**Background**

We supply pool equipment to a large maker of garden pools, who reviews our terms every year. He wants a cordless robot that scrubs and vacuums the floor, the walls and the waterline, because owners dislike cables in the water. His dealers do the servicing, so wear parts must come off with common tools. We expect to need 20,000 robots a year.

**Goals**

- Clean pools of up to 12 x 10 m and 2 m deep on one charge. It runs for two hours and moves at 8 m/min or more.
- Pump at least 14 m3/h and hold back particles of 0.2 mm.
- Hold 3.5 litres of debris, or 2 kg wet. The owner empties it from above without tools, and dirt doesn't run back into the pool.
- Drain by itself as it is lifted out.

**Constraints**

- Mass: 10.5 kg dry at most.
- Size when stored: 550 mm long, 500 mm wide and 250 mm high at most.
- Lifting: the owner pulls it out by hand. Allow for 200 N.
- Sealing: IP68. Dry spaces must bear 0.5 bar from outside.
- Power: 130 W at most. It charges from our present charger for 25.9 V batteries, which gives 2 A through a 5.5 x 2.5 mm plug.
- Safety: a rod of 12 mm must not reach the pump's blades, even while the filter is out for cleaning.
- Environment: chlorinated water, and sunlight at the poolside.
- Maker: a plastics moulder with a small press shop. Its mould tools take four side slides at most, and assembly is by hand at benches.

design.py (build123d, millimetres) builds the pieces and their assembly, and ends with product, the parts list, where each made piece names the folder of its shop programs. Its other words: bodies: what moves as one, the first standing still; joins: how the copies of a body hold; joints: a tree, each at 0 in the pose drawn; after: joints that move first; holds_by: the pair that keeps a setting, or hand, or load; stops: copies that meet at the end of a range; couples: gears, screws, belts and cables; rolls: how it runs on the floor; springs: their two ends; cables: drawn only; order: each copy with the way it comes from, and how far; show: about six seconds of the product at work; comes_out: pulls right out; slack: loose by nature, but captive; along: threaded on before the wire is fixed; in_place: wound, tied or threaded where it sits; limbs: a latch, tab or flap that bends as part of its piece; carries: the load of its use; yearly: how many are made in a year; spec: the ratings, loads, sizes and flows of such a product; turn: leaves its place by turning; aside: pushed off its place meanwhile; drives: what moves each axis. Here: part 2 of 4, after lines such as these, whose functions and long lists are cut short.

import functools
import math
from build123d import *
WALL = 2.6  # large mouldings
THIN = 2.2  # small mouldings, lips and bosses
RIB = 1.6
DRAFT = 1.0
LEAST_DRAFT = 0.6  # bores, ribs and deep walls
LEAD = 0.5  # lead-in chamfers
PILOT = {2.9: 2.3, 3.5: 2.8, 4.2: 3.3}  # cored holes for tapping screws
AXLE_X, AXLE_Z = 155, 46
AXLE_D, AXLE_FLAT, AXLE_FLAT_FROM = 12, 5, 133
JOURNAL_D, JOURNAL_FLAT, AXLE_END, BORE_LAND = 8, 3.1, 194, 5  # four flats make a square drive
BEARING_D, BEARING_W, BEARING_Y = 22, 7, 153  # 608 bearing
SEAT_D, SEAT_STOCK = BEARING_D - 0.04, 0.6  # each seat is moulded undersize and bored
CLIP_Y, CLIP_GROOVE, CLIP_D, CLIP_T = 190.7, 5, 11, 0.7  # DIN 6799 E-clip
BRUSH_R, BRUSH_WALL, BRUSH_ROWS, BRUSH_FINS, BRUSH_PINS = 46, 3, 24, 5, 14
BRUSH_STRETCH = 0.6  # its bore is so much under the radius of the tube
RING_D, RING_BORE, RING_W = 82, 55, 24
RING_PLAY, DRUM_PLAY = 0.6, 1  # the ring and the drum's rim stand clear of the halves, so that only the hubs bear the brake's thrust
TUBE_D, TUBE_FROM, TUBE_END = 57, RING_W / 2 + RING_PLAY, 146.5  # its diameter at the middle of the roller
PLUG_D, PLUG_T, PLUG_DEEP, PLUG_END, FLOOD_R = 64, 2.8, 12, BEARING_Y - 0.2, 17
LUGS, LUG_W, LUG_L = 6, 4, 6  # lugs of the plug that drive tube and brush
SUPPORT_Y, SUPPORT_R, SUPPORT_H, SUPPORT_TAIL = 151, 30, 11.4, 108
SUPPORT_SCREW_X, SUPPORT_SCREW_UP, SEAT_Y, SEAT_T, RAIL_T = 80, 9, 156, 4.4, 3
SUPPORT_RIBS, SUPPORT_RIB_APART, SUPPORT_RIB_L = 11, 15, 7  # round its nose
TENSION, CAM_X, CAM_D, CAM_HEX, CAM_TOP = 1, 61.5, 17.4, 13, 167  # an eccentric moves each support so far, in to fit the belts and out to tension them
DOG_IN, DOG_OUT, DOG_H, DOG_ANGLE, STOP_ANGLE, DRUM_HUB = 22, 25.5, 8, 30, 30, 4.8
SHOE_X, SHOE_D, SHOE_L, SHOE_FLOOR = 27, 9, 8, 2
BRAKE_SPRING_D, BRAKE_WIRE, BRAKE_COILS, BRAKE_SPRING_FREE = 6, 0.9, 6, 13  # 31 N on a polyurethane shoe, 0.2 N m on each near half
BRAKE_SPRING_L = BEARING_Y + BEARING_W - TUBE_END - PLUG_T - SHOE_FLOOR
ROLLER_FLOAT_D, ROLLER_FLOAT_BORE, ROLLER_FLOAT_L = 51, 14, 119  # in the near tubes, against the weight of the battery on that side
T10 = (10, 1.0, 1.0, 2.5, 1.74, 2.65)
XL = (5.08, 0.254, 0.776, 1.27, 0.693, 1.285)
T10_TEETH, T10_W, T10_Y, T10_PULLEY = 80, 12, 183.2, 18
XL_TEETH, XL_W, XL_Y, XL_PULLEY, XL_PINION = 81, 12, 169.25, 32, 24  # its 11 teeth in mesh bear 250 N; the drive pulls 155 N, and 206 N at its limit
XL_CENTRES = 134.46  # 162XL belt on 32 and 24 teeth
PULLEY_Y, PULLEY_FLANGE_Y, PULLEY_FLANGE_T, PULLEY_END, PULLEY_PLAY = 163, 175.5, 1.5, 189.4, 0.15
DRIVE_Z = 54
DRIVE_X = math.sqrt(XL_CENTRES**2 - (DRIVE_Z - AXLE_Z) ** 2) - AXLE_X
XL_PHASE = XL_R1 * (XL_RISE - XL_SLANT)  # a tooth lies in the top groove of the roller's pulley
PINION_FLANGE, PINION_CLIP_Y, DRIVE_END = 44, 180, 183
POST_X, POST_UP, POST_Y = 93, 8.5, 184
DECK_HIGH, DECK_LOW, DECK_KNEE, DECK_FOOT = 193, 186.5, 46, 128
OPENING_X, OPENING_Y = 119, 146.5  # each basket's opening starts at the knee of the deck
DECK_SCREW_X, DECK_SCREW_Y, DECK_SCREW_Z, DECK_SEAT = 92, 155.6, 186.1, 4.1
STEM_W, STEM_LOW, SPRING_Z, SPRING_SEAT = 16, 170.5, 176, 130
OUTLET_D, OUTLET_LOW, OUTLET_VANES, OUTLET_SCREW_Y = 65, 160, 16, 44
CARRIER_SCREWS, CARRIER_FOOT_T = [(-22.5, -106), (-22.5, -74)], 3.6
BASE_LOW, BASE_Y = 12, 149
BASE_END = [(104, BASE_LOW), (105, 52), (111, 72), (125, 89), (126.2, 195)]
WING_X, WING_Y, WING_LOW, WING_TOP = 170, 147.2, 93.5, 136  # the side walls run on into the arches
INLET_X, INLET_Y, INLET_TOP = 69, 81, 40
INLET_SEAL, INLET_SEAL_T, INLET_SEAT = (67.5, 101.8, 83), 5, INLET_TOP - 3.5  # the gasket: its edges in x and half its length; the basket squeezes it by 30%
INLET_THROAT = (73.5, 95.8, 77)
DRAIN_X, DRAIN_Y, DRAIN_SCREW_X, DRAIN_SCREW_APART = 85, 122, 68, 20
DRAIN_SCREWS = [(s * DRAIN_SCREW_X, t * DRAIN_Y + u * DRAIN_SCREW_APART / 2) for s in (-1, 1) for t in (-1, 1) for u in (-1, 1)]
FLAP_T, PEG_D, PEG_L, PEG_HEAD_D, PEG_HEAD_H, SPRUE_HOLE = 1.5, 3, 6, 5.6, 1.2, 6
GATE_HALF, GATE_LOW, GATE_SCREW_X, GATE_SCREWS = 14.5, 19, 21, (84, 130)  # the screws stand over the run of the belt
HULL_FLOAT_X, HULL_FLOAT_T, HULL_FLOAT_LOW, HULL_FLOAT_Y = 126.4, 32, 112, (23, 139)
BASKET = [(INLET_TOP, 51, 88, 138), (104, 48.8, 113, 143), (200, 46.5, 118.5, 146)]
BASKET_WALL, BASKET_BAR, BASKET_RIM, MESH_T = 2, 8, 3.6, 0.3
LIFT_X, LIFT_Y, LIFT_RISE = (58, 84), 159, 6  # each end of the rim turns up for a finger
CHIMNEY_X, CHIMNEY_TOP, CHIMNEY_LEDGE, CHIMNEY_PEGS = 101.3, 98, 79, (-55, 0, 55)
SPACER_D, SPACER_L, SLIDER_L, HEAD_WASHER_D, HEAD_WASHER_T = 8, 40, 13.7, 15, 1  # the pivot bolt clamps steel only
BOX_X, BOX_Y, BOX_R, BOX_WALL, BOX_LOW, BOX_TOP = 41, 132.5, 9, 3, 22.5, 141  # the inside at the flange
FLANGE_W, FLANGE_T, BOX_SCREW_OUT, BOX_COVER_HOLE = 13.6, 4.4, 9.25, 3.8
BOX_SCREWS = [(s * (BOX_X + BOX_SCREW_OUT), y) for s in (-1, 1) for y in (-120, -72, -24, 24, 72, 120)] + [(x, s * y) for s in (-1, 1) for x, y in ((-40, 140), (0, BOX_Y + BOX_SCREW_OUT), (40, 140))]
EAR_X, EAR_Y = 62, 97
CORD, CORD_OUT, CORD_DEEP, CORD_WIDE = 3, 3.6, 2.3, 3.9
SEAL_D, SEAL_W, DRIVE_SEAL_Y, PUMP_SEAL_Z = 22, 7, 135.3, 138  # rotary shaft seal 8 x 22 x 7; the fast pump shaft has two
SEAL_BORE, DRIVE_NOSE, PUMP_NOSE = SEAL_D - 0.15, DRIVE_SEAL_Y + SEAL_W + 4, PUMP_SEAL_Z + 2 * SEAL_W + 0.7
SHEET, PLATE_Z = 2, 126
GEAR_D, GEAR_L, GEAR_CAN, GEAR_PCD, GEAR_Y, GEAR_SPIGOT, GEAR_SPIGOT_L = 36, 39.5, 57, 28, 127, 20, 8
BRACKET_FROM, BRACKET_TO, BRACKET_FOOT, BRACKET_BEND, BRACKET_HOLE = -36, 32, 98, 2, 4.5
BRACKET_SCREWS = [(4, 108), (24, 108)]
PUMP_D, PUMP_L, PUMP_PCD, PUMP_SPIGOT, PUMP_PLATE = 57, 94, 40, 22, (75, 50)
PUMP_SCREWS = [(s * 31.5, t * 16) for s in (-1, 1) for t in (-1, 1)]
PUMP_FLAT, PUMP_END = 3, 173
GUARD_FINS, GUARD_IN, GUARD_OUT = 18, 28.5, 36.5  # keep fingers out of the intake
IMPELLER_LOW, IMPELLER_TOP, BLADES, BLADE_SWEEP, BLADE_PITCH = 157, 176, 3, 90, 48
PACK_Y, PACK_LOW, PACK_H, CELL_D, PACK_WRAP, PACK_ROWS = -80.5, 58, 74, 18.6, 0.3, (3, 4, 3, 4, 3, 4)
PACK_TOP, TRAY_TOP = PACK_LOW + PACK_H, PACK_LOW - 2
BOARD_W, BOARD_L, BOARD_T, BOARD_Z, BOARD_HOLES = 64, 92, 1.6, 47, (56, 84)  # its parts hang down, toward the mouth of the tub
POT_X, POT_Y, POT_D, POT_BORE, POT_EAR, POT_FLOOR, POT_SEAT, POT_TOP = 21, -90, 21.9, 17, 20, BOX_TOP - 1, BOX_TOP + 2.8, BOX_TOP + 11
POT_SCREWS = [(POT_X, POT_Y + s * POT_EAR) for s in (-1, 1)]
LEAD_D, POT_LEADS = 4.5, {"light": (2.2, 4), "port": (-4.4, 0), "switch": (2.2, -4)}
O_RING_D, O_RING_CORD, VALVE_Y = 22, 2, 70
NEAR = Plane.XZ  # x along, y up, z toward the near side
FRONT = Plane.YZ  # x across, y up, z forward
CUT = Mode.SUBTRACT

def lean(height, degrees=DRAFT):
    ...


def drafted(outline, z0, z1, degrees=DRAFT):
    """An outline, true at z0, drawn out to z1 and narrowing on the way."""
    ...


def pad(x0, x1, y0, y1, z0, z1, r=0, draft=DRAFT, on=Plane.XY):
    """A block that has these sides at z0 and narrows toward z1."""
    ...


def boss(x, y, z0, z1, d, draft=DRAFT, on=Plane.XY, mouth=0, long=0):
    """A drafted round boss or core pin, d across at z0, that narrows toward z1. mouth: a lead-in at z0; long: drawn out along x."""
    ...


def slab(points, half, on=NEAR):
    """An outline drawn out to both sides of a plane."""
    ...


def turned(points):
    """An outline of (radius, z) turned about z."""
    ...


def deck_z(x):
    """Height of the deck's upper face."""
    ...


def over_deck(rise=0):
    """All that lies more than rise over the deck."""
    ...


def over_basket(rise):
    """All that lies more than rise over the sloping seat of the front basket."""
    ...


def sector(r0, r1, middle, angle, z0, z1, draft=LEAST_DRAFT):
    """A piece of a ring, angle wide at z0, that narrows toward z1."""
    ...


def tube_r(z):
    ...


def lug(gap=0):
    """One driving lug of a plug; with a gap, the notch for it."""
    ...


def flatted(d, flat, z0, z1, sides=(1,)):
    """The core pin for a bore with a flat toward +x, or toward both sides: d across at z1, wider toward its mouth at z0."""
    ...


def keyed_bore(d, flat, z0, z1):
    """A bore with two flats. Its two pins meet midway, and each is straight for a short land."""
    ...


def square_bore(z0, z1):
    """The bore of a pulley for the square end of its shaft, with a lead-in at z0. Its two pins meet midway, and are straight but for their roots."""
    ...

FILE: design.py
def journal_end(groove, end):
    """As (radius, z): the end of an 8 mm journal, with the groove for its E-clip."""
    j, g, wide = JOURNAL_D / 2, CLIP_GROOVE / 2, CLIP_T + 0.1
    return [(j, groove), (g, groove), (g, groove + wide), (j, groove + wide), (j, end - LEAD), (j - LEAD, end), (0, end)]


def make_axle():
    r = AXLE_D / 2
    half = [(r, BEARING_Y - 0.3), (r - 0.3, BEARING_Y), (JOURNAL_D / 2, BEARING_Y), *journal_end(CLIP_Y, AXLE_END)]
    with BuildPart() as axle:
        add(turned([(radius, -z) for radius, z in half[::-1]] + half))
        with PolarLocations(0, 2):
            add(pad(AXLE_FLAT, AXLE_D, -r, r, AXLE_FLAT_FROM, BEARING_Y + 1, draft=0), mode=CUT)  # two flats drive the far plug
        with PolarLocations(0, 4):
            add([pad(JOURNAL_FLAT, AXLE_D, -r, r, s * PULLEY_Y, s * (AXLE_END + 1), draft=0) for s in (-1, 1)], mode=CUT)  # a square for each pulley
    return axle.part


def make_roller_tube():
    r0, r1, hub, bore = tube_r(TUBE_FROM), tube_r(TUBE_END), AXLE_D / 2 + WALL, AXLE_D / 2 + 0.12
    nose, web = DRUM_HUB + 0.1, TUBE_FROM + WALL
    with BuildPart() as tube:
        add(turned([(bore + LEAD, nose), (hub - 0.15, nose), (hub, TUBE_FROM - 0.6), (hub + 0.6, TUBE_FROM), (r0 - 1, TUBE_FROM), (r0, TUBE_FROM + 1), (r1, TUBE_END), (r1 - WALL + LEAD, TUBE_END), (r1 - WALL, TUBE_END - LEAD),
                    (r0 - WALL + 0.03, web + 0.5), (r0 - WALL - 0.5, web), (bore + 0.1 + LEAD, web), (bore + 0.1, web - LEAD), (bore, nose + LEAD)]))
        add(sector(DOG_IN, DOG_OUT, 0, DOG_ANGLE, TUBE_FROM, TUBE_FROM - DOG_H))  # the dog of the clutch
        with PolarLocations(0, LUGS, 180 / BRUSH_ROWS):
            add(lug(0.15), mode=CUT)
        with PolarLocations(FLOOD_R, 4, 45):  # the roller floods through these
            add(boss(0, 0, web + 1, TUBE_FROM - 1, 9), mode=CUT)
    return tube.part


def make_clutch_drum():
    """Carries the centre ring. The far tube's dog stands between two stops; the near one's has to go round to meet its single stop."""
    r, end, web, hub, bore = TUBE_D / 2, TUBE_FROM - DRUM_PLAY, THIN / 2, AXLE_D / 2 + THIN, AXLE_D / 2 + 0.12
    slant, beside = lean(end, LEAST_DRAFT), (DOG_ANGLE + STOP_ANGLE) / 2
    half = [(r, 0), (r - slant, end - 1), (r - slant - 1, end), (r - THIN + slant, end), (r - THIN, web), (hub, web), (hub - 0.1, DRUM_HUB), (bore + LEAD, DRUM_HUB), (bore + 0.05, DRUM_HUB - LEAD), (bore, 0)]
    with BuildPart() as drum:
        add(turned(half + [(radius, -z) for radius, z in half[-2:0:-1]]))
        for angle, side in ((beside, 1), (-beside, 1), (-beside, -1)):
            add(sector(DOG_IN - 3, r - 1.5, angle, STOP_ANGLE, side * web, side * end))
            add(sector(DOG_IN - 1, r - THIN - 0.2, angle, STOP_ANGLE - 11, side * end, side * web), mode=CUT)
        with PolarLocations(FLOOD_R - 3, 3, 60):
            add(boss(0, 0, web + 1, -web - 1, 7), mode=CUT)
    return drum.part


def make_roller_float():
    return sleeve(ROLLER_FLOAT_BORE, ROLLER_FLOAT_D, 0, ROLLER_FLOAT_L)


def make_brake_shoe():
    r, bore = SHOE_D / 2, BRAKE_SPRING_D / 2 + 0.2
    return turned([(0, 0), (r - LEAD, 0), (r, LEAD), (r - lean(SHOE_L, LEAST_DRAFT), SHOE_L), (bore + lean(SHOE_L, LEAST_DRAFT), SHOE_L), (bore, SHOE_FLOOR), (0, SHOE_FLOOR)])


def make_brake_spring():
    return sleeve(BRAKE_SPRING_D - 2 * BRAKE_WIRE, BRAKE_SPRING_D, 0, BRAKE_SPRING_L)


def plug_body(bore, hub_from):
    r, top, hub, foot = tube_r(TUBE_END) - WALL + 0.04, TUBE_END + PLUG_T, AXLE_D / 2 + WALL, TUBE_END - PLUG_DEEP
    with BuildPart() as plug:
        add(turned([(0, hub_from), (hub - 0.3, hub_from), (hub, TUBE_END), (r - THIN, TUBE_END), (r - THIN + 0.2, foot), (r - 0.13 - LEAD, foot), (r - 0.12, foot + LEAD), (r, TUBE_END), (PLUG_D / 2 + 0.3, TUBE_END), (PLUG_D / 2 + 0.3, top - 0.6), (PLUG_D / 2 - 0.3, top), (hub, top), (hub - 0.4, PLUG_END), (0, PLUG_END)]))
        with PolarLocations(0, LUGS, 180 / BRUSH_ROWS):
            add(lug())
        add(bore, mode=CUT)
        with PolarLocations(FLOOD_R, 3, 60):
            add(boss(0, 0, TUBE_END - 1, top + 1, 9), mode=CUT)
    return plug.part


def make_roller_plug():
    return plug_body(keyed_bore(AXLE_D + 0.14, AXLE_FLAT + 0.07, AXLE_FLAT_FROM, PLUG_END), AXLE_FLAT_FROM)


def make_idle_plug():
    """Turns on the axle; the brake shoe rubs on its flange."""
    foot = TUBE_END - PLUG_DEEP
    return plug_body(boss(0, 0, foot, PLUG_END, AXLE_D + 0.2 + 2 * lean(PLUG_END - foot, LEAST_DRAFT), LEAST_DRAFT, mouth=LEAD), foot)


def make_brush():
    """Its wide end goes over the narrow end of the tube, and it grips as it comes home."""
    z0, z1 = TUBE_FROM, TUBE_END - 0.1
    r0, r1 = tube_r(z0) - BRUSH_STRETCH, tube_r(z1) - BRUSH_STRETCH
    step, pitch = (z1 - z0) / BRUSH_FINS, (z1 - z0 - 12) / BRUSH_PINS
    rows = []
    for shift in (0, step / 2):  # the slits of every other row are staggered
        with BuildPart() as fins:
            with BuildSketch(Plane.XY.offset(z0)):
                Polygon((r1 + 0.8, -1), (BRUSH_R, -0.6), (BRUSH_R, 0.6), (r1 + 0.8, 1), align=None)
            extrude(amount=z1 - z0)
            for k in range(1, BRUSH_FINS + bool(shift)):
                z = z0 + k * step - shift
                add(pad(-2, 2, z - 0.9, z + 0.9, BRUSH_R + 1, r1 + BRUSH_WALL + 1.5, on=FRONT), mode=CUT)
        rows.append(fins.part)
    with BuildPart() as brush:
        turn = 360 / BRUSH_ROWS
        add(turned([(r0, z0), (r0 + BRUSH_WALL, z0), (r1 + BRUSH_WALL, z1), (r1, z1)]))
        pins = [boss(0, z0 + 4 + k * pitch, r1 + 0.8, BRUSH_R - 3, 2.6, 2, on=FRONT) for k in range(BRUSH_PINS)]
        add([Rot(0, 0, (k + 0.5) * turn) * pin for k in range(BRUSH_ROWS) for pin in pins] + [Rot(0, 0, k * turn) * rows[k % 2] for k in range(BRUSH_ROWS)])
        with PolarLocations(0, LUGS, 180 / BRUSH_ROWS):
            add(lug(0.15), mode=CUT)
    return brush.part


def make_centre_ring():
    with BuildPart() as ring:
        with BuildSketch():
            Circle(RING_D / 2)
            Circle(RING_BORE / 2, mode=CUT)
        extrude(amount=RING_W / 2, both=True)
    return ring.part


def toothed(belt, teeth, z0, z1):
    """A ring of teeth for a belt, with a groove at +x. It narrows from z0 toward z1."""
    pitch, land, _, deep, tip, root = belt
    r = teeth * pitch / (2 * math.pi) - land - 0.04
    half = [(r - deep - 0.12, tip + 0.12), (r * math.cos((root + 0.2) / r), root + 0.2)]
    groove = [(x, -y) for x, y in half[::-1]] + half
    with BuildSketch() as outline:
        Polygon(*[tuple(Vector(p).rotate(Axis.Z, 360 * k / teeth))[:2] for k in range(teeth) for p in groove], align=None)
    return drafted(outline.sketch, z0, z1, LEAST_DRAFT)


def make_roller_pulley():
    """A T10 ring for the side belt and an XL ring for the traction belt, with a flange between them."""
    z0, z1, hub = PULLEY_FLANGE_Y, PULLEY_FLANGE_Y + PULLEY_FLANGE_T, JOURNAL_D / 2 + 3
    nose, end = BEARING_Y + BEARING_W + PULLEY_PLAY, CLIP_Y - PULLEY_PLAY
    with BuildPart() as pulley:
        add(toothed(XL, XL_PULLEY, z0, PULLEY_Y))
        add(toothed(T10, T10_PULLEY, z1, PULLEY_END))
        add(boss(0, 0, z0, z1, 59.6, 0))
        add(boss(0, 0, PULLEY_Y - 1, z0 - 0.6, 44.8), mode=CUT)
        add(boss(0, 0, PULLEY_END + 1, z1 + 0.6, 46.6), mode=CUT)
        add(turned([(0, nose), (6, nose), (6.1, PULLEY_Y), (hub - 0.2, PULLEY_Y + 1), (hub, z0), (hub, z1), (hub - 0.3, end), (0, end)]))
        add([square_bore(PULLEY_Y + 0.3, end), boss(0, 0, nose, PULLEY_Y + 0.3, JOURNAL_D + 1.4, 2)], mode=CUT)
    return pulley.part


PINION_FLANGE_Y = PULLEY_Y - 0.2  # its face toward the belt


def make_drive_pulley():
    z0, z1, hub = PINION_FLANGE_Y - PULLEY_FLANGE_T, PINION_FLANGE_Y, JOURNAL_D / 2 + 3
    nose, end = SEAT_Y + 2 * PULLEY_PLAY, PINION_CLIP_Y - PULLEY_PLAY
    with BuildPart() as pulley:
        add(toothed(XL, XL_PINION, z1, PULLEY_FLANGE_Y))
        add(boss(0, 0, z0, z1, PINION_FLANGE, 0))
        add(boss(0, 0, PULLEY_FLANGE_Y + 1, z1 + 0.6, 31.4), mode=CUT)
        add(turned([(0, nose), (6, nose), (6.2, z0), (hub, z0), (hub, z1), (hub - 0.3, end), (0, end)]))
        with PolarLocations(0, 4, 45):  # spokes carry the belt's pull from the rim to the hub
            add(pad(hub - 1, 16.4, -RIB / 2 - 0.1, RIB / 2 + 0.1, z1, PULLEY_FLANGE_Y - 1, draft=LEAST_DRAFT))
        add(square_bore(nose, end), mode=CUT)
    return pulley.part


def belt(form, teeth, n1, n2, centres, width, phase=0):
    """An endless toothed belt round pulleys of n1 teeth at the origin and n2 teeth on +x. A tooth stands phase past the start of its upper run."""
    pitch, land, back, deep, tip, root = form
    r1, r2 = n1 * pitch / (2 * math.pi), n2 * pitch / (2 * math.pi)
    a = math.asin((r1 - r2) / centres)
    run, wrap = centres * math.cos(a), r2 * (math.pi - 2 * a)

    def at(s, h):
        s %= teeth * pitch
        if s < run:
            return (r1 + h) * math.sin(a) + s * math.cos(a), (r1 + h) * math.cos(a) - s * math.sin(a)
        if s < run + wrap:
            t = math.pi / 2 - a - (s - run) / r2
            return centres + (r2 + h) * math.cos(t), (r2 + h) * math.sin(t)
        s -= run + wrap
        if s < run:
            return centres + (r2 + h) * math.sin(a) - s * math.cos(a), -(r2 + h) * math.cos(a) - s * math.sin(a)
        t = a - math.pi / 2 - (s - run) / r1
        return (r1 + h) * math.cos(t), (r1 + h) * math.sin(t)

    tooth = [(-root, -land), (-tip, -land - deep), (tip, -land - deep), (root, -land)]
    with BuildPart() as loop:
        with BuildSketch():
            with BuildLine():
                Line(at(0, back), at(run, back))
                ThreePointArc(at(run, back), (centres + r2 + back, 0), at(run + wrap, back))
                Line(at(run + wrap, back), at(2 * run + wrap, back))
                ThreePointArc(at(2 * run + wrap, back), (-r1 - back, 0), at(0, back))
            make_face()
            Polygon(*[at(phase + k * pitch + u, h) for k in range(teeth) for u, h in tooth][::-1], align=None, mode=CUT)
        extrude(amount=width / 2, both=True)
    return loop.part


def make_side_belt():
    return belt(T10, T10_TEETH, T10_PULLEY, T10_PULLEY, 2 * AXLE_X, T10_W)


def make_traction_belt():
    return belt(XL, XL_TEETH, XL_PULLEY, XL_PINION, XL_CENTRES, XL_W, XL_PHASE)


def bearing_seat(mouth, floor, bore):
    """The seat of a 608 bearing, with its lead-in."""
    r, lead = SEAT_D / 2 + LEAD, math.copysign(SEAT_D / 2 + LEAD - bore / 2, floor - mouth)
    return turned([(0, mouth), (r, mouth), (bore / 2, mouth + lead), (bore / 2, floor), (0, floor)])


SUPPORT_SCREWS = [(AXLE_X - SUPPORT_SCREW_X, s * SUPPORT_SCREW_UP) for s in (-1, 1)]


def cam_window(out, z0, z1, draft=LEAST_DRAFT):
    """The slot in a support that the eccentric bears on, grown by out."""
    return Pos(AXLE_X - CAM_X, 0) * Rot(0, 0, 90) * boss(0, 0, z0, z1, CAM_D + 2 * out, draft, long=2 * TENSION + 0.4)


def make_bearing_support(bore=SEAT_D):
    """The axle stands at the origin, the tail points along +x, z runs outward."""
    seat, plate, post = SEAT_Y - SUPPORT_Y, BEARING_Y + BEARING_W - SUPPORT_Y, POST_Y - SUPPORT_Y
    posts = [(AXLE_X - POST_X, s * POST_UP) for s in (-1, 1)]
    length, nose_ribs = SUPPORT_TAIL - SUPPORT_R, SUPPORT_RIBS * SUPPORT_RIB_APART
    with BuildPart() as support:
        add(boss(length / 2, 0, 0, SUPPORT_H, 2 * SUPPORT_R, long=length))
        fillet(support.faces().sort_by(Axis.Z)[-1].edges(), 1.5)
        with PolarLocations(SUPPORT_R, SUPPORT_RIBS, 180 - (nose_ribs - SUPPORT_RIB_APART) / 2, nose_ribs):
            add(pad(-1, 0.7, -RIB / 2, RIB / 2, 0, SUPPORT_RIB_L))
        with BuildPart(mode=CUT):
            add(boss(length / 2, 0, 0, plate, 2 * (SUPPORT_R - THIN), long=length))
            add([boss(0, 0, plate, plate - BEARING_W, BEARING_D + 5.4), boss(SHOE_X, 0, plate, 0, SHOE_D + 2 * THIN), cam_window(THIN, plate, seat)], mode=CUT)
            with PolarLocations(0, 4):
                add(pad(12, 50, -RIB / 2 - 0.1, RIB / 2 + 0.1, plate, plate - 6), mode=CUT)
            for x, y in SUPPORT_SCREWS:
                add(boss(x, y, plate, seat, 12, long=2 * TENSION), mode=CUT)
        for x, y in posts:  # for the side cover
            add(boss(x, y, SUPPORT_H - 1, post, 8.5, LEAST_DRAFT))
        add(bearing_seat(plate - BEARING_W, plate, bore), mode=CUT)
        add(boss(0, 0, plate - 1, SUPPORT_H + 1, 18.5), mode=CUT)
        add([boss(SHOE_X, 0, 0, plate, SHOE_D + 0.3, LEAST_DRAFT, mouth=0.3), cam_window(0.1, SUPPORT_H, seat)], mode=CUT)  # for the brake shoe and the eccentric
        for x, y in SUPPORT_SCREWS:
            add(boss(x, y, SUPPORT_H + 1, seat + SEAT_T, 8.8, long=2 * TENSION), mode=CUT)
            add(boss(x, y, seat + SEAT_T + 1, seat - 1, 4.7, long=2 * TENSION), mode=CUT)
        for x, y in posts:
            add(boss(x, y, post, post - 12.5, PILOT[4.2] + 0.1, LEAST_DRAFT, mouth=LEAD), mode=CUT)
            add(boss(x, y, plate, post - 12.5, 4.4, LEAST_DRAFT), mode=CUT)
    return support.part


BASE_BOSS_D, CAM_SKIRT, CAM_DISC = 9.2, 3, SUPPORT_Y + SUPPORT_H - SEAT_Y


def make_tension_cam():
    """An eccentric that locks itself. It turns on a boss of the base, whose top is z = 0, and its screw clamps it."""
    with BuildPart() as cam:
        add(boss(-TENSION, 0, CAM_DISC, -CAM_SKIRT, CAM_D, LEAST_DRAFT))
        with BuildSketch(Plane.XY.offset(CAM_DISC)):  # for a 13 mm spanner
            RegularPolygon(CAM_HEX / 2, 6, major_radius=False)
        extrude(amount=CAM_TOP - SEAT_Y - CAM_DISC, taper=LEAST_DRAFT)
        add([boss(0, 0, -CAM_SKIRT, 0, BASE_BOSS_D + 0.1, mouth=0.3), boss(0, 0, CAM_TOP - SEAT_Y, SEAT_T, 8.8), boss(0, 0, SEAT_T + 1, -1, 4.7)], mode=CUT)
    return cam.part


def make_drive_support(bore=SEAT_D):
    """Shuts the slot through which the motor's shaft is lowered, and bears that shaft; the pulley shuts the bearing in. z runs outward."""
    half, top, waist = GATE_SCREW_X + 5.5, DECK_HIGH - WALL - 0.4 - DRIVE_Z, GATE_HALF + THIN + 0.3
    back, spigot, r = -BEARING_W - THIN, DRIVE_SEAL_Y + SEAL_W + 0.3 - SEAT_Y, SEAL_BORE / 2 - 0.15
    with BuildPart() as support:
        add([pad(-half, half, GATE_SCREWS[0] - DRIVE_Z - 9, top, 0, WALL, 5), pad(-waist, waist, -GATE_LOW, top - 10, 0, WALL, 5)])
        add(boss(0, 0, 0, back, BEARING_D + 6.5))
        add(turned([(0, back), (r + 0.03, back), (r, spigot + LEAD), (r - LEAD, spigot), (0, spigot)]))  # enters the bore of the seal, and keeps the bearing within 0.15 of its axis
        for s in (-1, 1):
            add(pad(s * (GATE_HALF - 2.4), s * (GATE_HALF - 0.5), 17, top - 3, 0, -4))  # ribs that enter the slot
        add([boss(0, 0, WALL, 0, SEAT_D + 2 * LEAD + 0.5, 3), bearing_seat(0, -BEARING_W, bore), boss(0, 0, spigot, 0, 18)], mode=CUT)
        for z in GATE_SCREWS:
            for s in (-1, 1):
                add(boss(s * GATE_SCREW_X, z - DRIVE_Z, WALL - 1, SEAT_T, 9.6))
                add(boss(s * GATE_SCREW_X, z - DRIVE_Z, -1, SEAT_T + 1, 5.4), mode=CUT)
    return support.part


def base_body(inset):
    line = [(x - inset * (1.2 if 0 < k < 4 and k != 1 else 1), z + inset * (1, 0, 0.15, 0.45, 1)[k]) for k, (x, z) in enumerate(BASE_END)]
    half = BASE_Y - inset
    with BuildPart() as body:
        with BuildSketch(NEAR) as side:
            Polygon(*line, *[(-x, z) for x, z in line[::-1]], align=None)
            fillet([v for v in side.vertices() if 40 < v.Y < 80], 30 + inset)
            fillet([v for v in side.vertices() if 85 < v.Y < 100], 8 - inset)
            fillet(side.vertices().group_by(Axis.Y)[0], 3.2 - inset)
        extrude(amount=160, both=True)
        add(pad(-160, 160, -half, half, BASE_LOW, 210, draft=-LEAST_DRAFT), mode=Mode.INTERSECT)
    return body.part


def base_screws():
    """x and z of the screws in the near and the far side wall."""
    near = [(s * SUPPORT_SCREW_X, AXLE_Z + t * SUPPORT_SCREW_UP) for s in (-1, 1) for t in (-1, 1)] + [(s * CAM_X, AXLE_Z + TENSION) for s in (-1, 1)]
    return {1: near, -1: near + [(DRIVE_X + s * GATE_SCREW_X, z) for s in (-1, 1) for z in GATE_SCREWS]}


def base_pilots(side):
    return [boss(x, z, side * SEAT_Y, side * (BASE_Y - 4), PILOT[4.2] + 0.1, LEAST_DRAFT, NEAR, LEAD) for x, z in base_screws()[side]]


def gate_slot():
    return pad(DRIVE_X - GATE_HALF - 0.2, DRIVE_X + GATE_HALF + 0.2, DRIVE_Z - GATE_HALF - 0.2, 210, -SEAT_Y - 1, 4 - BASE_Y, 5, LEAST_DRAFT, NEAR)


def beyond_wing(side):
    """All that lies in front of the base, outside the inner face of a wing."""
    face = [(side * (WING_Y + math.copysign(lean(z - WING_TOP, LEAST_DRAFT), WING_TOP - z)), z) for z in (WING_LOW - 3, 200)]
    return Pos(BASE_END[3][0] - 0.5 + 100, 0) * slab([*face, (side * 300, 200), (side * 300, WING_LOW - 3)], 100, FRONT)


def inlet_collar():
    """Stands round a suction mouth, with a sunk seat for the gasket."""
    x0, _, half = INLET_SEAL
    with BuildPart() as collar:
        add(pad(x0 - THIN - 0.4, 110, -half - THIN - 0.4, half + THIN + 0.4, BASE_LOW, INLET_TOP - 1, 5, LEAST_DRAFT))
        add(pad(x0 - 0.2, 112, -half - 0.2, half + 0.2, INLET_TOP, INLET_SEAT, FLAP_R), mode=CUT)
    return collar.part


def suction_mouth():
    x0, x1, half = INLET_SEAL
    return pad(x0, x1 - 0.3, -half, half, BASE_LOW - 1, INLET_SEAT - THIN, FLAP_R, LEAST_DRAFT)


def inlet_throat():
    x0, x1, half = INLET_THROAT
    return pad(x0, x1, -half, half, INLET_SEAT + 1, INLET_SEAT - THIN - 0.5, FLAP_R)


def float_pocket(side, out):
    """The room for a float on the front wall of the base, grown by out. The deck shuts its top."""
    (y0, y1), gap = HULL_FLOAT_Y, out + 0.2
    return pad(HULL_FLOAT_X - 0.1 - 0.6 * out, HULL_FLOAT_X + HULL_FLOAT_T + gap, side * (y0 - gap), side * (y1 + gap), HULL_FLOAT_LOW - out, DECK_LOW, draft=-LEAST_DRAFT)


def pocket_holes(side):
    """A pocket floods through its floor, and the air leaves by a notch in its rim."""
    x, y, low = HULL_FLOAT_X + HULL_FLOAT_T, side * sum(HULL_FLOAT_Y) / 2, HULL_FLOAT_LOW
    return [boss(x - HULL_FLOAT_T / 2, y, low + 1, low - THIN, 8), pad(x - 1, x + 5, y - 4, y + 4, DECK_LOW, DECK_LOW - WALL - 2.5)]


def moulded_peg():
    return boss(0, 0, -1, PEG_L, PEG_D, LEAST_DRAFT)


def staked_peg():
    """A peg whose end a hot tool has spread over the flap."""
    with BuildPart() as peg:
        add([boss(0, 0, -1, FLAP_T, PEG_D, LEAST_DRAFT), boss(0, 0, FLAP_T, FLAP_T + PEG_HEAD_H, PEG_HEAD_D, 0)])
    return peg.part

def make_base():
    floor, root = BASE_LOW + WALL, BASE_Y - 0.5
    ears = [(s * EAR_X, t * EAR_Y) for s in (-1, 1) for t in (-1, 1)]
    with BuildPart() as room:
        add(base_body(WALL))
        with PolarLocations(0, 2):
            add(inlet_collar(), mode=CUT)
        add([boss(x, y, floor - 1, BOX_LOW, 9) for x, y in ears], mode=CUT)  # carry the motor box
        add([boss(x, y, floor - 1, BASE_LOW + 9, 6.4) for x, y in DRAIN_SCREWS], mode=CUT)  # take the screws of the drain flaps
    with BuildPart() as base:
        add(base_body(0))
        add(pad(DRIVE_X - GATE_HALF - THIN - 0.2, DRIVE_X + GATE_HALF + THIN + 0.2, DRIVE_Z - GATE_HALF - THIN - 0.2, 200, -root, -SEAT_Y, 7, on=NEAR))  # frame of the drive support
        add([boss(x, z, side * root, side * SEAT_Y, BASE_BOSS_D, on=NEAR) for side, screws in base_screws().items() for x, z in screws])
        with PolarLocations(0, 2):
            rails = []
            for s in (-1, 1):
                for t in (-1, 1):  # each bearing support slides on two ledges, between two rails
                    x0, x1, edge = s * (AXLE_X - SUPPORT_TAIL + 12), s * 100, AXLE_Z + t * (SUPPORT_R + 0.1)
                    rails += [pad(x0, x1, edge, edge + t * RAIL_T, root, SEAT_Y, on=NEAR), pad(x0 + s, x1 - s, edge - t * 2.4, edge + t, root, SUPPORT_Y - 0.1, on=NEAR)]
            add(rails + [float_pocket(s, THIN) for s in (-1, 1)])
            add([pad(120, WING_X, WING_LOW, WING_TOP, -s * (WING_Y - 1), -s * (WING_Y + WALL), 3, on=NEAR) & beyond_wing(s) for s in (-1, 1)])
            add([pad(s * DECK_SCREW_X - 4.2, s * DECK_SCREW_X + 4.2, DECK_SCREW_Z - 13, DECK_SCREW_Z + 1, root + 1, DECK_SCREW_Y + 4, on=NEAR) - pad(-110, 110, -170, 0, DECK_SCREW_Z, 200, draft=0) for s in (-1, 1)])  # carry the shell
            add([pad(125, 158, -STEM_W / 2 - 2.4, STEM_W / 2 + 2.4, STEM_LOW - 0.1, STEM_LOW - 2.5), slab([(125, STEM_LOW - 1), (152, STEM_LOW - 1), (125, STEM_LOW - 22)], 2) & pad(100, 170, -1.1, 1.1, STEM_LOW, 140)])  # shelf under the button
            add(pad(125, 127.2, -STEM_W / 2 - 2.4, STEM_W / 2 + 2.4, STEM_LOW - 0.1, DECK_LOW))
        add(room.part, mode=CUT)
        add(over_deck(-WALL), mode=CUT)
        add(gate_slot(), mode=CUT)
        add(boss(0, 0, BASE_LOW - 1, floor + 1, SPRUE_HOLE, 0), mode=CUT)  # the sprue is drilled out, and the last water leaves here
        with PolarLocations(0, 2):
            holes = [suction_mouth(), inlet_throat()]
            for s in (-1, 1):
                holes += [pad(DRAIN_X - 10, DRAIN_X + 10, s * DRAIN_Y + t * 2, s * DRAIN_Y + t * 16, floor + 1, BASE_LOW - 1, 3) for t in (-1, 1)]  # drains
                holes += [float_pocket(s, 0), *pocket_holes(s)]
                holes.append(boss(s * DECK_SCREW_X, DECK_SCREW_Y, DECK_SCREW_Z, DECK_SCREW_Z - 12, PILOT[4.2] + 0.1, LEAST_DRAFT, mouth=LEAD))
            add(holes, mode=CUT)
        add([boss(x, y, BOX_LOW, BASE_LOW - 1, PILOT[4.2] + 0.1, LEAST_DRAFT, mouth=LEAD) for x, y in ears], mode=CUT)
        add([boss(x, y, BASE_LOW, BASE_LOW + 10, PILOT[2.9], LEAST_DRAFT, mouth=0.4) for x, y in DRAIN_SCREWS], mode=CUT)
        add(base_pilots(1) + base_pilots(-1), mode=CUT)
    return base.part


HULL_FLOAT_L, HULL_FLOAT_H = HULL_FLOAT_Y[1] - HULL_FLOAT_Y[0], DECK_LOW - WALL - 0.4 - HULL_FLOAT_LOW


def make_hull_float():
    return pad(-HULL_FLOAT_T / 2, HULL_FLOAT_T / 2, -HULL_FLOAT_H / 2, HULL_FLOAT_H / 2, -HULL_FLOAT_L / 2, HULL_FLOAT_L / 2, draft=0)


def make_inlet_gasket():
    """Soft closed-cell EPDM sponge."""
    with BuildPart() as gasket:
        with BuildSketch():
            for (x0, x1, half), mode in ((INLET_SEAL, Mode.ADD), (INLET_THROAT, CUT)):
                with Locations(((x0 + x1) / 2, 0)):
                    RectangleRounded(x1 - x0, 2 * half, FLAP_R, mode=mode)
        extrude(amount=INLET_SEAL_T)
    return gasket.part


DRAIN_FLAP = (38, 40, [(DRAIN_SCREW_X - DRAIN_X + 3.5, t * DRAIN_SCREW_APART / 2) for t in (-1, 1)])  # sides, and the holes from its middle
INLET_FLAP = (CHIMNEY_X - INLET_X - 0.6, 2 * INLET_Y - 2, [((INLET_X + CHIMNEY_LEDGE) / 2 + 0.5 - (INLET_X + CHIMNEY_X) / 2, y) for y in CHIMNEY_PEGS])
FLAP_R, FLAP_HOLE = 3, PEG_D + 0.2


def flap(wide, long, holes):
    with BuildPart() as sheet:
        with BuildSketch():
            RectangleRounded(wide, long, FLAP_R)
            with Locations(*holes):
                Circle(FLAP_HOLE / 2, mode=CUT)
        extrude(amount=FLAP_T)
    return sheet.part


def make_drain_flap():
    return flap(*DRAIN_FLAP)


def make_inlet_flap():
    return flap(*INLET_FLAP)


def basket_body(inset, low=0):
    """The tapered body of the front basket, smaller by inset, from low over its foot."""
    with BuildPart() as body:
        add(slab([(inner + inset, z) for z, inner, _, _ in (BASKET[0], BASKET[2])][::-1] + [(outer - inset, z) for z, _, outer, _ in BASKET], 160))
        (z0, _, _, y0), (z1, _, _, y1) = BASKET[0], BASKET[2]
        add(slab([(inset - y0, z0), (y0 - inset, z0), (y1 - inset, z1), (inset - y1, z1)], 160, FRONT), mode=Mode.INTERSECT)
        chamfer([e for e in body.edges() if abs((e @ 0).Z - (e @ 1).Z) > 10], 4 - 0.59 * inset)
        if low:
            add(pad(0, 160, -160, 160, z0 - 1, z0 + low, draft=0), mode=CUT)
    return body.part


def chimney(out=0):
    """The duct that brings the water up into the basket, grown by out."""
    with BuildSketch() as plan:
        Polygon((INLET_X - out, -INLET_Y - out), (CHIMNEY_X + out, 0.8 - INLET_Y - out), (CHIMNEY_X + out, INLET_Y - 0.8 + out), (INLET_X - out, INLET_Y + out), align=None)
    return drafted(plan.sketch, INLET_TOP, CHIMNEY_TOP + max(out, 0), LEAST_DRAFT)


def basket_windows():
    """The windows of each side, by the way that its slide leaves."""
    bar, low, mid, top = BASKET_BAR / 2, INLET_TOP + 10, BASKET[1][0], DECK_LOW - 8
    inner = [pad(y0 + bar, y1 - bar, z0, z1, 40, 56, draft=0, on=FRONT) for y0, y1 in ((-135, -67.5), (-67.5, 0), (0, 67.5), (67.5, 135)) for z0, z1 in ((low, mid - bar), (mid + bar, top + 4))]
    outer = [pad(s * bar, s * 134, mid + bar, top, 108, 125, draft=0, on=FRONT) for s in (-1, 1)] + [pad(s * (INLET_Y + 8), s * 131, low, mid - bar, 86, 125, draft=0, on=FRONT) for s in (-1, 1)]
    ends = [slab(outline, 6, NEAR) for outline in ([(58, low), (85, low), (104, mid - bar), (57, mid - bar)], [(56, mid + bar), (106, mid + bar), (109, top), (55, top)])]
    return [inner, outer, *[[Pos(0, y) * window for window in ends] for y in (-141, 141)]]


def round_chimney():
    """The part of the outer wall that has no mesh."""
    return pad(INLET_X, 130, -INLET_Y - 4, INLET_Y + 4, INLET_TOP, BASKET[1][0], draft=0)


def lift_tab(side, under=0, over=BASKET_WALL + 0.2):
    """A finger tab at one end of the basket's rim; under and over are measured from its lower face."""
    (x0, x1), root = LIFT_X, OPENING_Y + BASKET_RIM
    rise = [(root - 1, 0), (root + 0.2, 0), (LIFT_Y, LIFT_RISE)]
    with BuildPart() as tab:
        with BuildSketch(FRONT.offset(x0)):
            Polygon(*[(side * y, deck_z(x0) + z + under) for y, z in rise], *[(side * y, deck_z(x0) + z + over) for y, z in rise[::-1]], align=None)
        run = Vector(x1 - x0, 0, deck_z(x1) - deck_z(x0))
        extrude(amount=run.length, dir=run)
    return tab.part


def make_basket(peg=staked_peg):
    with BuildPart() as basket:
        add(basket_body(0))
        add(pad(DECK_KNEE - 5, OPENING_X + 5, -OPENING_Y - BASKET_RIM, OPENING_Y + BASKET_RIM, 180, 200, 7, 0) & over_basket(0))  # rim
        add(over_basket(BASKET_WALL + 0.2), mode=CUT)
        add([lift_tab(s) for s in (-1, 1)])
        add(basket_body(BASKET_WALL, BASKET_WALL) - (round_chimney() - basket_body(BASKET_WALL + MESH_T)), mode=CUT)
        add([window for side in basket_windows() for window in side], mode=CUT)
        add(chimney())
        add([Pos(x + (INLET_X + CHIMNEY_X) / 2, y, CHIMNEY_TOP) * peg() for x, y in INLET_FLAP[2]])
        add(chimney(-BASKET_WALL) - pad(60, CHIMNEY_LEDGE, -90, 90, CHIMNEY_TOP - BASKET_WALL, CHIMNEY_TOP + 1, draft=0), mode=CUT)
    return basket.part


def make_mesh():
    with BuildPart() as mesh:
        add(basket_body(BASKET_WALL, BASKET_WALL))
        add(basket_body(BASKET_WALL + MESH_T), mode=CUT)
        add([pad(0, 160, -160, 160, DECK_LOW, 210, draft=0), round_chimney()], mode=CUT)
    return mesh.part


def box_plan(out, z0, z1, draft=DRAFT):
    """The plan of the motor box, out from its inner face."""
    return pad(-BOX_X - out, BOX_X + out, -BOX_Y - out, BOX_Y + out, z0, z1, BOX_R + out, draft)


PACK_W, PACK_L = CELL_D * max(PACK_ROWS) + 2 * PACK_WRAP, CELL_D * (1 + (len(PACK_ROWS) - 1) * math.sqrt(3) / 2) + 2 * PACK_WRAP
PACK_END = PACK_Y + PACK_L / 2 + 0.2


def gear_pilot():
    """Takes the spigot of the gear motor. One pin forms it and the bore of the seal, so that the shaft runs true in the lip."""
    return boss(DRIVE_X, DRIVE_Z, -DRIVE_SEAL_Y - 1, 1 - BOX_Y, GEAR_SPIGOT + 0.06, 0, NEAR)


def make_motor_tub():
    ceiling, flange = BOX_TOP - BOX_WALL, BOX_LOW + FLANGE_T
    posts = PUMP_SCREWS + BRACKET_SCREWS
    with BuildPart() as room:
        add(box_plan(0, BOX_LOW, ceiling))
        fillet(room.faces().sort_by(Axis.Z)[-1].edges(), 2)
        inside = [boss(0, 0, ceiling + 1, PLATE_Z, PUMP_SPIGOT + 5.6)] + [boss(x, y, ceiling + 1, PLATE_Z, 7.8) for x, y in posts]
        inside += [boss(x, y, ceiling + 1, PACK_TOP, 7.4) for x, y in CARRIER_SCREWS + POT_SCREWS]  # the battery bears on these, and on three ribs
        inside += [pad(-30, reach, y - 1.1, y + 1.1, ceiling + 1, PACK_TOP) for y, reach in ((PACK_Y + 40, 30), (PACK_Y + 24, 30), (PACK_Y - 40, 12))]
        for s in (-1, 1):  # two walls keep it from the pump motor, and ribs from the sides
            inside.append(pad(s * 20, s * 45, PACK_END, PACK_END + 3.8, ceiling + 1, TRAY_TOP - 4, draft=LEAST_DRAFT))
            inside += [pad(s * (PACK_W / 2 + 0.1), s * 45, PACK_Y + y - 1.9, PACK_Y + y + 1.9, ceiling + 1, PACK_LOW + 10, draft=LEAST_DRAFT) for y in (-24, 8, 40)]
        add(inside, mode=CUT)
    with BuildPart() as tub:
        add(box_plan(BOX_WALL, BOX_LOW, BOX_TOP))
        fillet(tub.faces().sort_by(Axis.Z)[-1].edges(), 2 + BOX_WALL)
        add(box_plan(FLANGE_W, BOX_LOW, flange) - slab([(BOX_Y, flange), (150, flange - 0.4), (150, flange + 1), (BOX_Y, flange + 1)], 60, FRONT))
        outside = [pad(s * (BOX_X + 8), s * (EAR_X + 6), t * EAR_Y - 7, t * EAR_Y + 7, BOX_LOW, flange, 4) for s in (-1, 1) for t in (-1, 1)]
        for x, y in BOX_SCREWS:  # each screw's boss is tied to the wall, and at the sides a rib runs up from it
            outside.append(boss(x, y, flange - 1, BOX_LOW + 13.6, 7.4))
            if abs(x) > BOX_X:
                s = math.copysign(1, x)
                outside.append(slab([(s * BOX_X, flange - 1), (x, flange - 1), (x - s * 0.2, BOX_LOW + 12), (s * (BOX_X + 6.5), BOX_LOW + 16), (s * (BOX_X + 3), BOX_TOP - 12), (s * (BOX_X - 1), BOX_TOP - 7)], 200) & pad(-60, 60, y - 1.6, y + 1.6, flange - 1, BOX_TOP, draft=LEAST_DRAFT))
            else:
                outside.append(pad(x - 1, x + 1, math.copysign(BOX_Y - 4, y), y, flange - 1, BOX_LOW + 12))
        outside += [boss(0, 0, BOX_TOP - 1, PUMP_NOSE, SEAL_D + 6), boss(DRIVE_X, DRIVE_Z, -BOX_Y - 1, -DRIVE_NOSE, SEAL_D + 6, on=NEAR)]
        outside += [boss(POT_X, POT_Y, BOX_TOP - 1, POT_SEAT, POT_D + 8.4), *[boss(x, y, BOX_TOP - 1, POT_SEAT, 7.4) for x, y in POT_SCREWS]]
        add(outside)
        with PolarLocations(0, GUARD_FINS):
            add(pad(GUARD_IN, GUARD_OUT, -1.25, 1.25, BOX_TOP - 1, OUTLET_LOW - 1, 1))
        add(room.part, mode=CUT)
        add(box_plan(CORD_OUT + CORD_WIDE / 2, BOX_LOW, BOX_LOW + CORD_DEEP, 2) - box_plan(CORD_OUT - CORD_WIDE / 2, BOX_LOW, BOX_LOW + CORD_DEEP, -2), mode=CUT)  # groove of the gasket
        holes = [boss(0, 0, PUMP_NOSE, PUMP_SEAL_Z, SEAL_BORE, 0, mouth=LEAD), boss(0, 0, PUMP_SEAL_Z + 1, PLATE_Z, 12), boss(0, 0, PLATE_Z, PUMP_SEAL_Z - WALL, PUMP_SPIGOT + 0.2, LEAST_DRAFT, mouth=LEAD)]  # seals 8 x 22 x 7 and the motor's spigot
        holes += [boss(DRIVE_X, DRIVE_Z, -DRIVE_NOSE, -DRIVE_SEAL_Y, SEAL_BORE, 0, NEAR, LEAD), gear_pilot()]
        holes += [boss(x, y, PLATE_Z, PLATE_Z + 11.7, PILOT[3.5] + 0.1, LEAST_DRAFT, mouth=0.4) for x, y in posts]
        holes += [boss(x, y, BOX_LOW, BOX_LOW + 11.7, PILOT[3.5] + 0.1, LEAST_DRAFT, mouth=0.4) for x, y in BOX_SCREWS]
        holes += [boss(x, y, top, PACK_TOP + 2.4, PILOT[2.9], LEAST_DRAFT, mouth=0.4) for top, screws in ((BOX_TOP, CARRIER_SCREWS), (POT_SEAT, POT_SCREWS)) for x, y in screws]
        holes += [boss(s * EAR_X, t * EAR_Y, flange + 1, BOX_LOW - 1, 4.8) for s in (-1, 1) for t in (-1, 1)]
        holes += [boss(POT_X, POT_Y, BOX_TOP, ceiling - 1, POT_D + 0.2, 0), boss(POT_X, POT_Y, POT_SEAT, BOX_TOP, POT_D + 1.6 * O_RING_CORD, 0, mouth=LEAD)]  # the plugs pass here; seat of an O-ring 22 x 2
        holes.append(boss(0, VALVE_Y, BOX_TOP + 1, ceiling - 1, 12.2, 0))  # M12 relief valve
        add(holes, mode=CUT)
    return tub.part


def make_potting_cup():
    """The leads of switch, port and light are potted in it and given their plugs on the bench."""
    seat, r = POT_SEAT, POT_D / 2
    with BuildPart() as cup:
        add(Pos(POT_X, POT_Y) * turned([(0, POT_FLOOR), (r - LEAD, POT_FLOOR), (r, POT_FLOOR + LEAD), (r, seat + THIN), (r - 0.15, POT_TOP), (0, POT_TOP)]))
        add([boss(POT_X, POT_Y, seat, seat + THIN, POT_D + 8.4), pad(POT_X - 5, POT_X + 5, POT_Y - POT_EAR - 4.5, POT_Y + POT_EAR + 4.5, seat, seat + THIN, 4)])
        add(boss(POT_X, POT_Y, POT_TOP, POT_FLOOR + 2, POT_BORE), mode=CUT)
        add([boss(POT_X + x, POT_Y + y, POT_TOP, POT_FLOOR - 1, LEAD_D + 0.1, 0) for x, y in POT_LEADS.values()] + [boss(x, y, seat + THIN + 1, seat - 1, 3.4) for x, y in POT_SCREWS], mode=CUT)
    return cup.part


def make_potting():
    with BuildPart() as resin:
        add(boss(POT_X, POT_Y, POT_TOP, POT_FLOOR + 2, POT_BORE))
        add([boss(POT_X + x, POT_Y + y, POT_TOP, POT_FLOOR, LEAD_D, 0) for x, y in POT_LEADS.values()], mode=CUT)
    return resin.part


BOX_COVER = (2 * (BOX_X + FLANGE_W), 2 * (BOX_Y + FLANGE_W), BOX_R + FLANGE_W)


def make_box_cover():
    """Stainless, so that it takes the pump motor's heat out to the water."""
    with BuildPart() as cover:
        with BuildSketch():
            RectangleRounded(*BOX_COVER)
            with Locations(*BOX_SCREWS):
                Circle(BOX_COVER_HOLE / 2, mode=CUT)
        extrude(amount=SHEET)
    return cover.part


def make_gasket():
    with BuildPart() as gasket:
        with BuildSketch(mode=Mode.PRIVATE) as path:
            RectangleRounded(2 * (BOX_X + CORD_OUT), 2 * (BOX_Y + CORD_OUT), BOX_R + CORD_OUT)
        wire = path.wire()
        with BuildSketch(Plane(wire @ 0, (0, 0, 1), wire % 0)):
            Circle(CORD / 2)
        sweep(path=wire)
    return gasket.part


CELLS = [((k - (n - 1) / 2) * CELL_D, (row - (len(PACK_ROWS) - 1) / 2) * CELL_D * math.sqrt(3) / 2) for row, n in enumerate(PACK_ROWS) for k in range(n)]
BOARD_POSTS = [(s * BOARD_HOLES[0] / 2, t * BOARD_HOLES[1] / 2) for s in (-1, 1) for t in (-1, 1)]
PAD_SIZE, PAD_R, LEAD_NOTCH = (PACK_W, PACK_L - 10, 3), 20, 6


def make_battery_pad():
    return pad(-PAD_SIZE[0] / 2, PAD_SIZE[0] / 2, -PAD_SIZE[1] / 2, PAD_SIZE[1] / 2, 0, PAD_SIZE[2], PAD_R, 0)


TRAY_X = BOX_X - 0.9


def tray_room():
    """What is left open under the tray's plate, between its skirts."""
    return pad(THIN - TRAY_X, TRAY_X - THIN, PACK_Y - PACK_L, PACK_END + 2, TRAY_TOP - THIN, BOX_LOW - 1, draft=-DRAFT)


def make_board_tray():
    """Stands on the box's cover between the walls of the tub. The battery lies on it, and the board hangs under it."""
    x, y0, y1, under = TRAY_X, PACK_Y - PACK_L / 2, PACK_END, TRAY_TOP - THIN
    skirt = y0 + 16  # the leads of the controls come down in the corners behind this
    with BuildPart() as tray:
        add([pad(-x, x, skirt, y1, TRAY_TOP, BOX_LOW, draft=-LEAST_DRAFT), pad(-BOARD_W / 2, BOARD_W / 2, y0 + 2, skirt + 1, under, TRAY_TOP, 2), pad(-20, 20, y0 - 1.2, skirt, under, TRAY_TOP, 2)])
        add(tray_room(), mode=CUT)
        add([pad(1 - x, x - 1, PACK_Y + y - 1, PACK_Y + y + 1, under + 1, under - 3.5) for y in (-28, 0, 28)])
        add([boss(px, PACK_Y + py, under + 1, BOARD_Z, 6.4) for px, py in BOARD_POSTS])
        add([boss(px, PACK_Y + py, BOARD_Z, TRAY_TOP + 1, PILOT[2.9], LEAST_DRAFT, mouth=0.4) for px, py in BOARD_POSTS], mode=CUT)
        add(pad(-12, 12, y1 - LEAD_NOTCH, y1 + 5, TRAY_TOP + 1, under - 1, 2), mode=CUT)  # the battery's leads come down here
    return tray.part


def make_board():
    with BuildPart() as board:
        with BuildSketch():
            Rectangle(BOARD_W, BOARD_L)
            with Locations(*BOARD_POSTS):
                Circle(1.6, mode=CUT)
        extrude(amount=BOARD_T)
    return board.part


def on_circle(d):
    """Four places on a bolt circle."""
    return [(s * d / math.sqrt(8), t * d / math.sqrt(8)) for s in (-1, 1) for t in (-1, 1)]


PLATE_R, CLEAR_HOLE = 6, 3.9
PUMP_HOLES = [(0, 0, PUMP_SPIGOT + 0.1), *[(x, y, 4.5) for x, y in on_circle(PUMP_PCD)], *[(x, y, CLEAR_HOLE) for x, y in PUMP_SCREWS]]
GEAR_HOLE, GEAR_NOTCH = GEAR_SPIGOT + 0.1, 3.2
BRACKET_LOW = DRIVE_Z - 19


def make_pump_plate():
    with BuildPart() as plate:
        with BuildSketch():
            RectangleRounded(*PUMP_PLATE, PLATE_R)
            for x, y, d in PUMP_HOLES:
                with Locations((x, y)):
                    Circle(d / 2, mode=CUT)
        extrude(amount=SHEET)
    return plate.part


def make_motor_bracket():
    """Holds the gear motor against turning and in its pilot. Its wide holes let the pilot place it."""
    with BuildPart() as bracket:
        with BuildSketch(FRONT.offset(BRACKET_FROM)) as section:
            Polygon((GEAR_Y, BRACKET_LOW), (GEAR_Y + SHEET, BRACKET_LOW), (GEAR_Y + SHEET, PLATE_Z), (BRACKET_FOOT, PLATE_Z), (BRACKET_FOOT, PLATE_Z - SHEET), (GEAR_Y, PLATE_Z - SHEET), align=None)
            corners = [v for v in section.vertices() if v.X > BRACKET_FOOT + 1 and v.Y > BRACKET_LOW + 1]
            for corner, r in zip(sorted(corners, key=lambda v: v.Y), (BRACKET_BEND, BRACKET_BEND + SHEET)):
                fillet(section.vertices().sort_by_distance(corner)[0], r)
        extrude(amount=BRACKET_TO - BRACKET_FROM)
        fillet(bracket.edges().filter_by(Axis.Y).group_by(Axis.Z)[0] + bracket.edges().filter_by(Axis.Z).group_by(Axis.Y)[0], PLATE_R)
        with BuildSketch(NEAR.offset(-GEAR_Y)), Locations((DRIVE_X, DRIVE_Z)):  # the gear motor's spigot, and a notch for each of its screws
            Circle(GEAR_HOLE / 2)
            for angle in (45, 135):
                SlotCenterToCenter(GEAR_PCD, GEAR_NOTCH, angle)
        extrude(amount=-SHEET, mode=CUT)
        add([boss(x, y, PLATE_Z + 1, PLATE_Z - 3, BRACKET_HOLE, 0) for x, y in BRACKET_SCREWS], mode=CUT)
    return bracket.part


BLADE_TIPS = (25, 29.6, 31, 31.2, 31.2, 30.7, 27.6)  # radius of a blade from its leading to its trailing edge
BLADE_LOW, HUB_R, HUB_WAIST = OUTLET_LOW + 1, 7, 168


def blade_planes():
    """The planes of a blade's sections: x runs outward, y up from the middle of the blade."""
    steps = len(BLADE_TIPS) - 1
    return [Plane((0, 0, BLADE_LOW + BLADE_PITCH * a / 360), Vector(1, 0).rotate(Axis.Z, -a), Vector(0, -1).rotate(Axis.Z, -a)) for a in (10 + BLADE_SWEEP * k / steps for k in range(steps + 1))]


def make_impeller():
    with BuildPart() as blade:
        for plane, tip in zip(blade_planes(), BLADE_TIPS):
            with BuildSketch(plane):
                Polygon((HUB_R - 1, -1.5), (tip, -0.7), (tip, 0.7), (HUB_R - 1, 1.5), align=None)
        loft()
    with BuildPart() as impeller:
        add([boss(0, 0, HUB_WAIST, z, 2 * HUB_R, LEAST_DRAFT) for z in (IMPELLER_LOW, IMPELLER_TOP)])
        with PolarLocations(0, BLADES):
            add(blade.part)
        add([flatted(JOURNAL_D + 0.04, PUMP_FLAT + 0.04, IMPELLER_LOW, PUMP_END), boss(0, 0, PUMP_END - 1, IMPELLER_TOP + 1, 4.5)], mode=CUT)
    return impeller.part


def cross_recess(d, top):
    return [pad(-0.55 * d, 0.55 * d, -0.1 * d, 0.1 * d, top + 0.1, top - 0.45 * d, draft=0), pad(-0.1 * d, 0.1 * d, -0.55 * d, 0.55 * d, top + 0.1, top - 0.45 * d, draft=0)]


def tapping_screw(d, length):
    with BuildPart() as screw:
        add(turned([(0, -length), (0.1 * d, -length), (d / 2, 0.8 * d - length), (d / 2, 0), (0.95 * d, 0), (0.95 * d, 0.48 * d), (0.62 * d, 0.83 * d), (0, 0.83 * d)]))
        add(cross_recess(d, 0.83 * d), mode=CUT)
    return screw.part


def pan_screw(d, length):
    """ISO 7045."""
    head, high = {3: (5.6, 2.4), 4: (8, 3.1)}[d]
    with BuildPart() as screw:
        add(turned([(0, -length), (0.38 * d, -length), (d / 2, 0.12 * d - length), (d / 2, 0), (head / 2, 0), (head / 2, 0.45 * high), (0.3 * head, high), (0, high)]))
        add(cross_recess(d, high), mode=CUT)
    return screw.part


def make_large_tapping_screw():
    return tapping_screw(4.2, 13)


def make_tapping_screw():
    return tapping_screw(3.5, 13)


def make_small_tapping_screw():
    return tapping_screw(2.9, 9.5)


def make_m4_screw():
    return pan_screw(4, 10)


def make_m3_screw():
    return pan_screw(3, 8)


def hexagon(across, z0, z1):
    r = across / math.sqrt(3)
    with BuildPart() as nut:
        with BuildSketch(Plane.XY.offset(z0)):
            RegularPolygon(across / 2, 6, major_radius=False)
        extrude(amount=z1 - z0)
        add(turned([(0, z0), (0.49 * across, z0), (1.02 * r, z0 + 0.06 * across), (1.02 * r, z1 - 0.06 * across), (0.49 * across, z1), (0, z1)]), mode=Mode.INTERSECT)
    return nut.part


def sleeve(bore, outside, z0, z1):
    return turned([(bore / 2, z0), (outside / 2, z0), (outside / 2, z1), (bore / 2, z1)])


def make_pivot_spacer():
    return sleeve(5.3, SPACER_D, 0, SPACER_L)


def make_head_washer():
    """ISO 7093 M5."""
    return sleeve(5.3, HEAD_WASHER_D, 0, HEAD_WASHER_T)


def make_pivot_washer():
    """ISO 7089 M5."""
    return sleeve(5.3, 10, 0, 1)


def make_impeller_washer():
    """ISO 7089 M4."""
    return sleeve(4.3, 9, 0, 0.8)


def make_pivot_bolt():
    """ISO 4017 M5 x 50."""
    with BuildPart() as bolt:
        add([hexagon(8, 0, 3.5), turned([(0, -50), (1.9, -50), (2.5, -49.4), (2.5, 1), (0, 1)])])
    return bolt.part


def make_lock_nut():
    """ISO 7040 M5."""
    with BuildPart() as nut:
        add([hexagon(8, 0, 4.7), turned([(0, 4), (3.75, 4), (3.75, 5.4), (3.2, 6.2), (0, 6.2)])])
        Cylinder(2.5, 20, mode=CUT)
    return nut.part


def make_grip_nut():
    """ISO 4032 M4."""
    with BuildPart() as nut:
        add(hexagon(7, 0, 3.2))
        Cylinder(2, 20, mode=CUT)
    return nut.part


def make_hinge_pin():
    """3 x 26; the knurl at its outer end is drawn as sunk into the lid."""
    return turned([(0, 0), (1.2, 0), (1.5, 0.3), (1.5, 22.5), (1.54, 22.7), (1.54, 25.7), (1.2, 26), (0, 26)])


def make_clip():
    """DIN 6799 5."""
    mouth = 0.42 * CLIP_GROOVE
    with BuildPart() as clip:
        with BuildSketch():
            Circle(CLIP_D / 2)
            Circle(CLIP_GROOVE / 2, mode=CUT)
            Polygon((0, -mouth), (1.4, -mouth), (6, -3.4), (6, 3.4), (1.4, mouth), (0, mouth), align=None, mode=CUT)
        extrude(amount=CLIP_T)
    return clip.part


def make_inner_ring():
    return sleeve(JOURNAL_D, 12.5, 0, BEARING_W)


def make_outer_ring():
    r = BEARING_D / 2
    return turned([(6.5, 0.3), (9.5, 0.3), (9.5, 0), (r - 0.3, 0), (r, 0.3), (r, BEARING_W - 0.3), (r - 0.3, BEARING_W), (9.5, BEARING_W), (9.5, BEARING_W - 0.3), (6.5, BEARING_W - 0.3)])


def make_shaft_seal():
    """Rotary shaft seal 8 x 22 x 7; its sprung lip faces the water at +z, and grease lies between this and its second lip."""
    r, room = JOURNAL_D / 2, (SEAL_D - JOURNAL_D) / 2
    ring = [(0.93, 0), (1, 0.1), (1, 0.9), (0.93, 1), (0.76, 1), (0.72, 0.95), (0.72, 0.28)]
    lip = [(0.3, 0.28), (0.25, 0.42), (0.3, 0.56), (0.3, 0.76), (0.36, 0.8), (0.36, 0.88), (0.3, 0.95), (0.23, 0.95), (-0.03, 0.72), (0.205, 0.28), (-0.01, 0.07), (-0.01, 0)]
    return turned([(r + a * room, b * SEAL_W) for a, b in ring + lip])


def make_gearbox():
    """Planetary gear motor, 36 mm; z = 0 is its front face."""
    with BuildPart() as box:
        add(boss(0, 0, -GEAR_L, 0, GEAR_D, 0))
        chamfer(box.edges().filter_by(GeomType.CIRCLE), 0.4)
        add(turned([(0, 0), (GEAR_SPIGOT / 2, 0), (GEAR_SPIGOT / 2, GEAR_SPIGOT_L - 1), (GEAR_SPIGOT / 2 - 0.6, GEAR_SPIGOT_L), (0, GEAR_SPIGOT_L)]))
        add([boss(x, y, 0, -7, 3, 0) for x, y in on_circle(GEAR_PCD)] + [boss(0, 0, GEAR_SPIGOT_L, -7, JOURNAL_D + 0.2, 0)], mode=CUT)
    return box.part


def make_gear_motor():
    end, r = -GEAR_L - GEAR_CAN, GEAR_D / 2 - 0.1
    return turned([(0, end - 1.5), (5.5, end - 1.5), (5.5, end), (r - 1, end), (r, end + 1), (r, end + 9), (r + 0.08, end + 9), (r + 0.08, end + 43), (r, end + 43), (r, -GEAR_L), (0, -GEAR_L)])


def make_drive_shaft():
    r = JOURNAL_D / 2
    with BuildPart() as shaft:
        add(turned([(0, -7), (r, -7), *journal_end(PINION_CLIP_Y - GEAR_Y, DRIVE_END - GEAR_Y)]))
        with PolarLocations(0, 4):
            add(pad(JOURNAL_FLAT, JOURNAL_D, -r, r, SEAT_Y - GEAR_Y, DRIVE_END - GEAR_Y + 1, draft=0), mode=CUT)
    return shaft.part
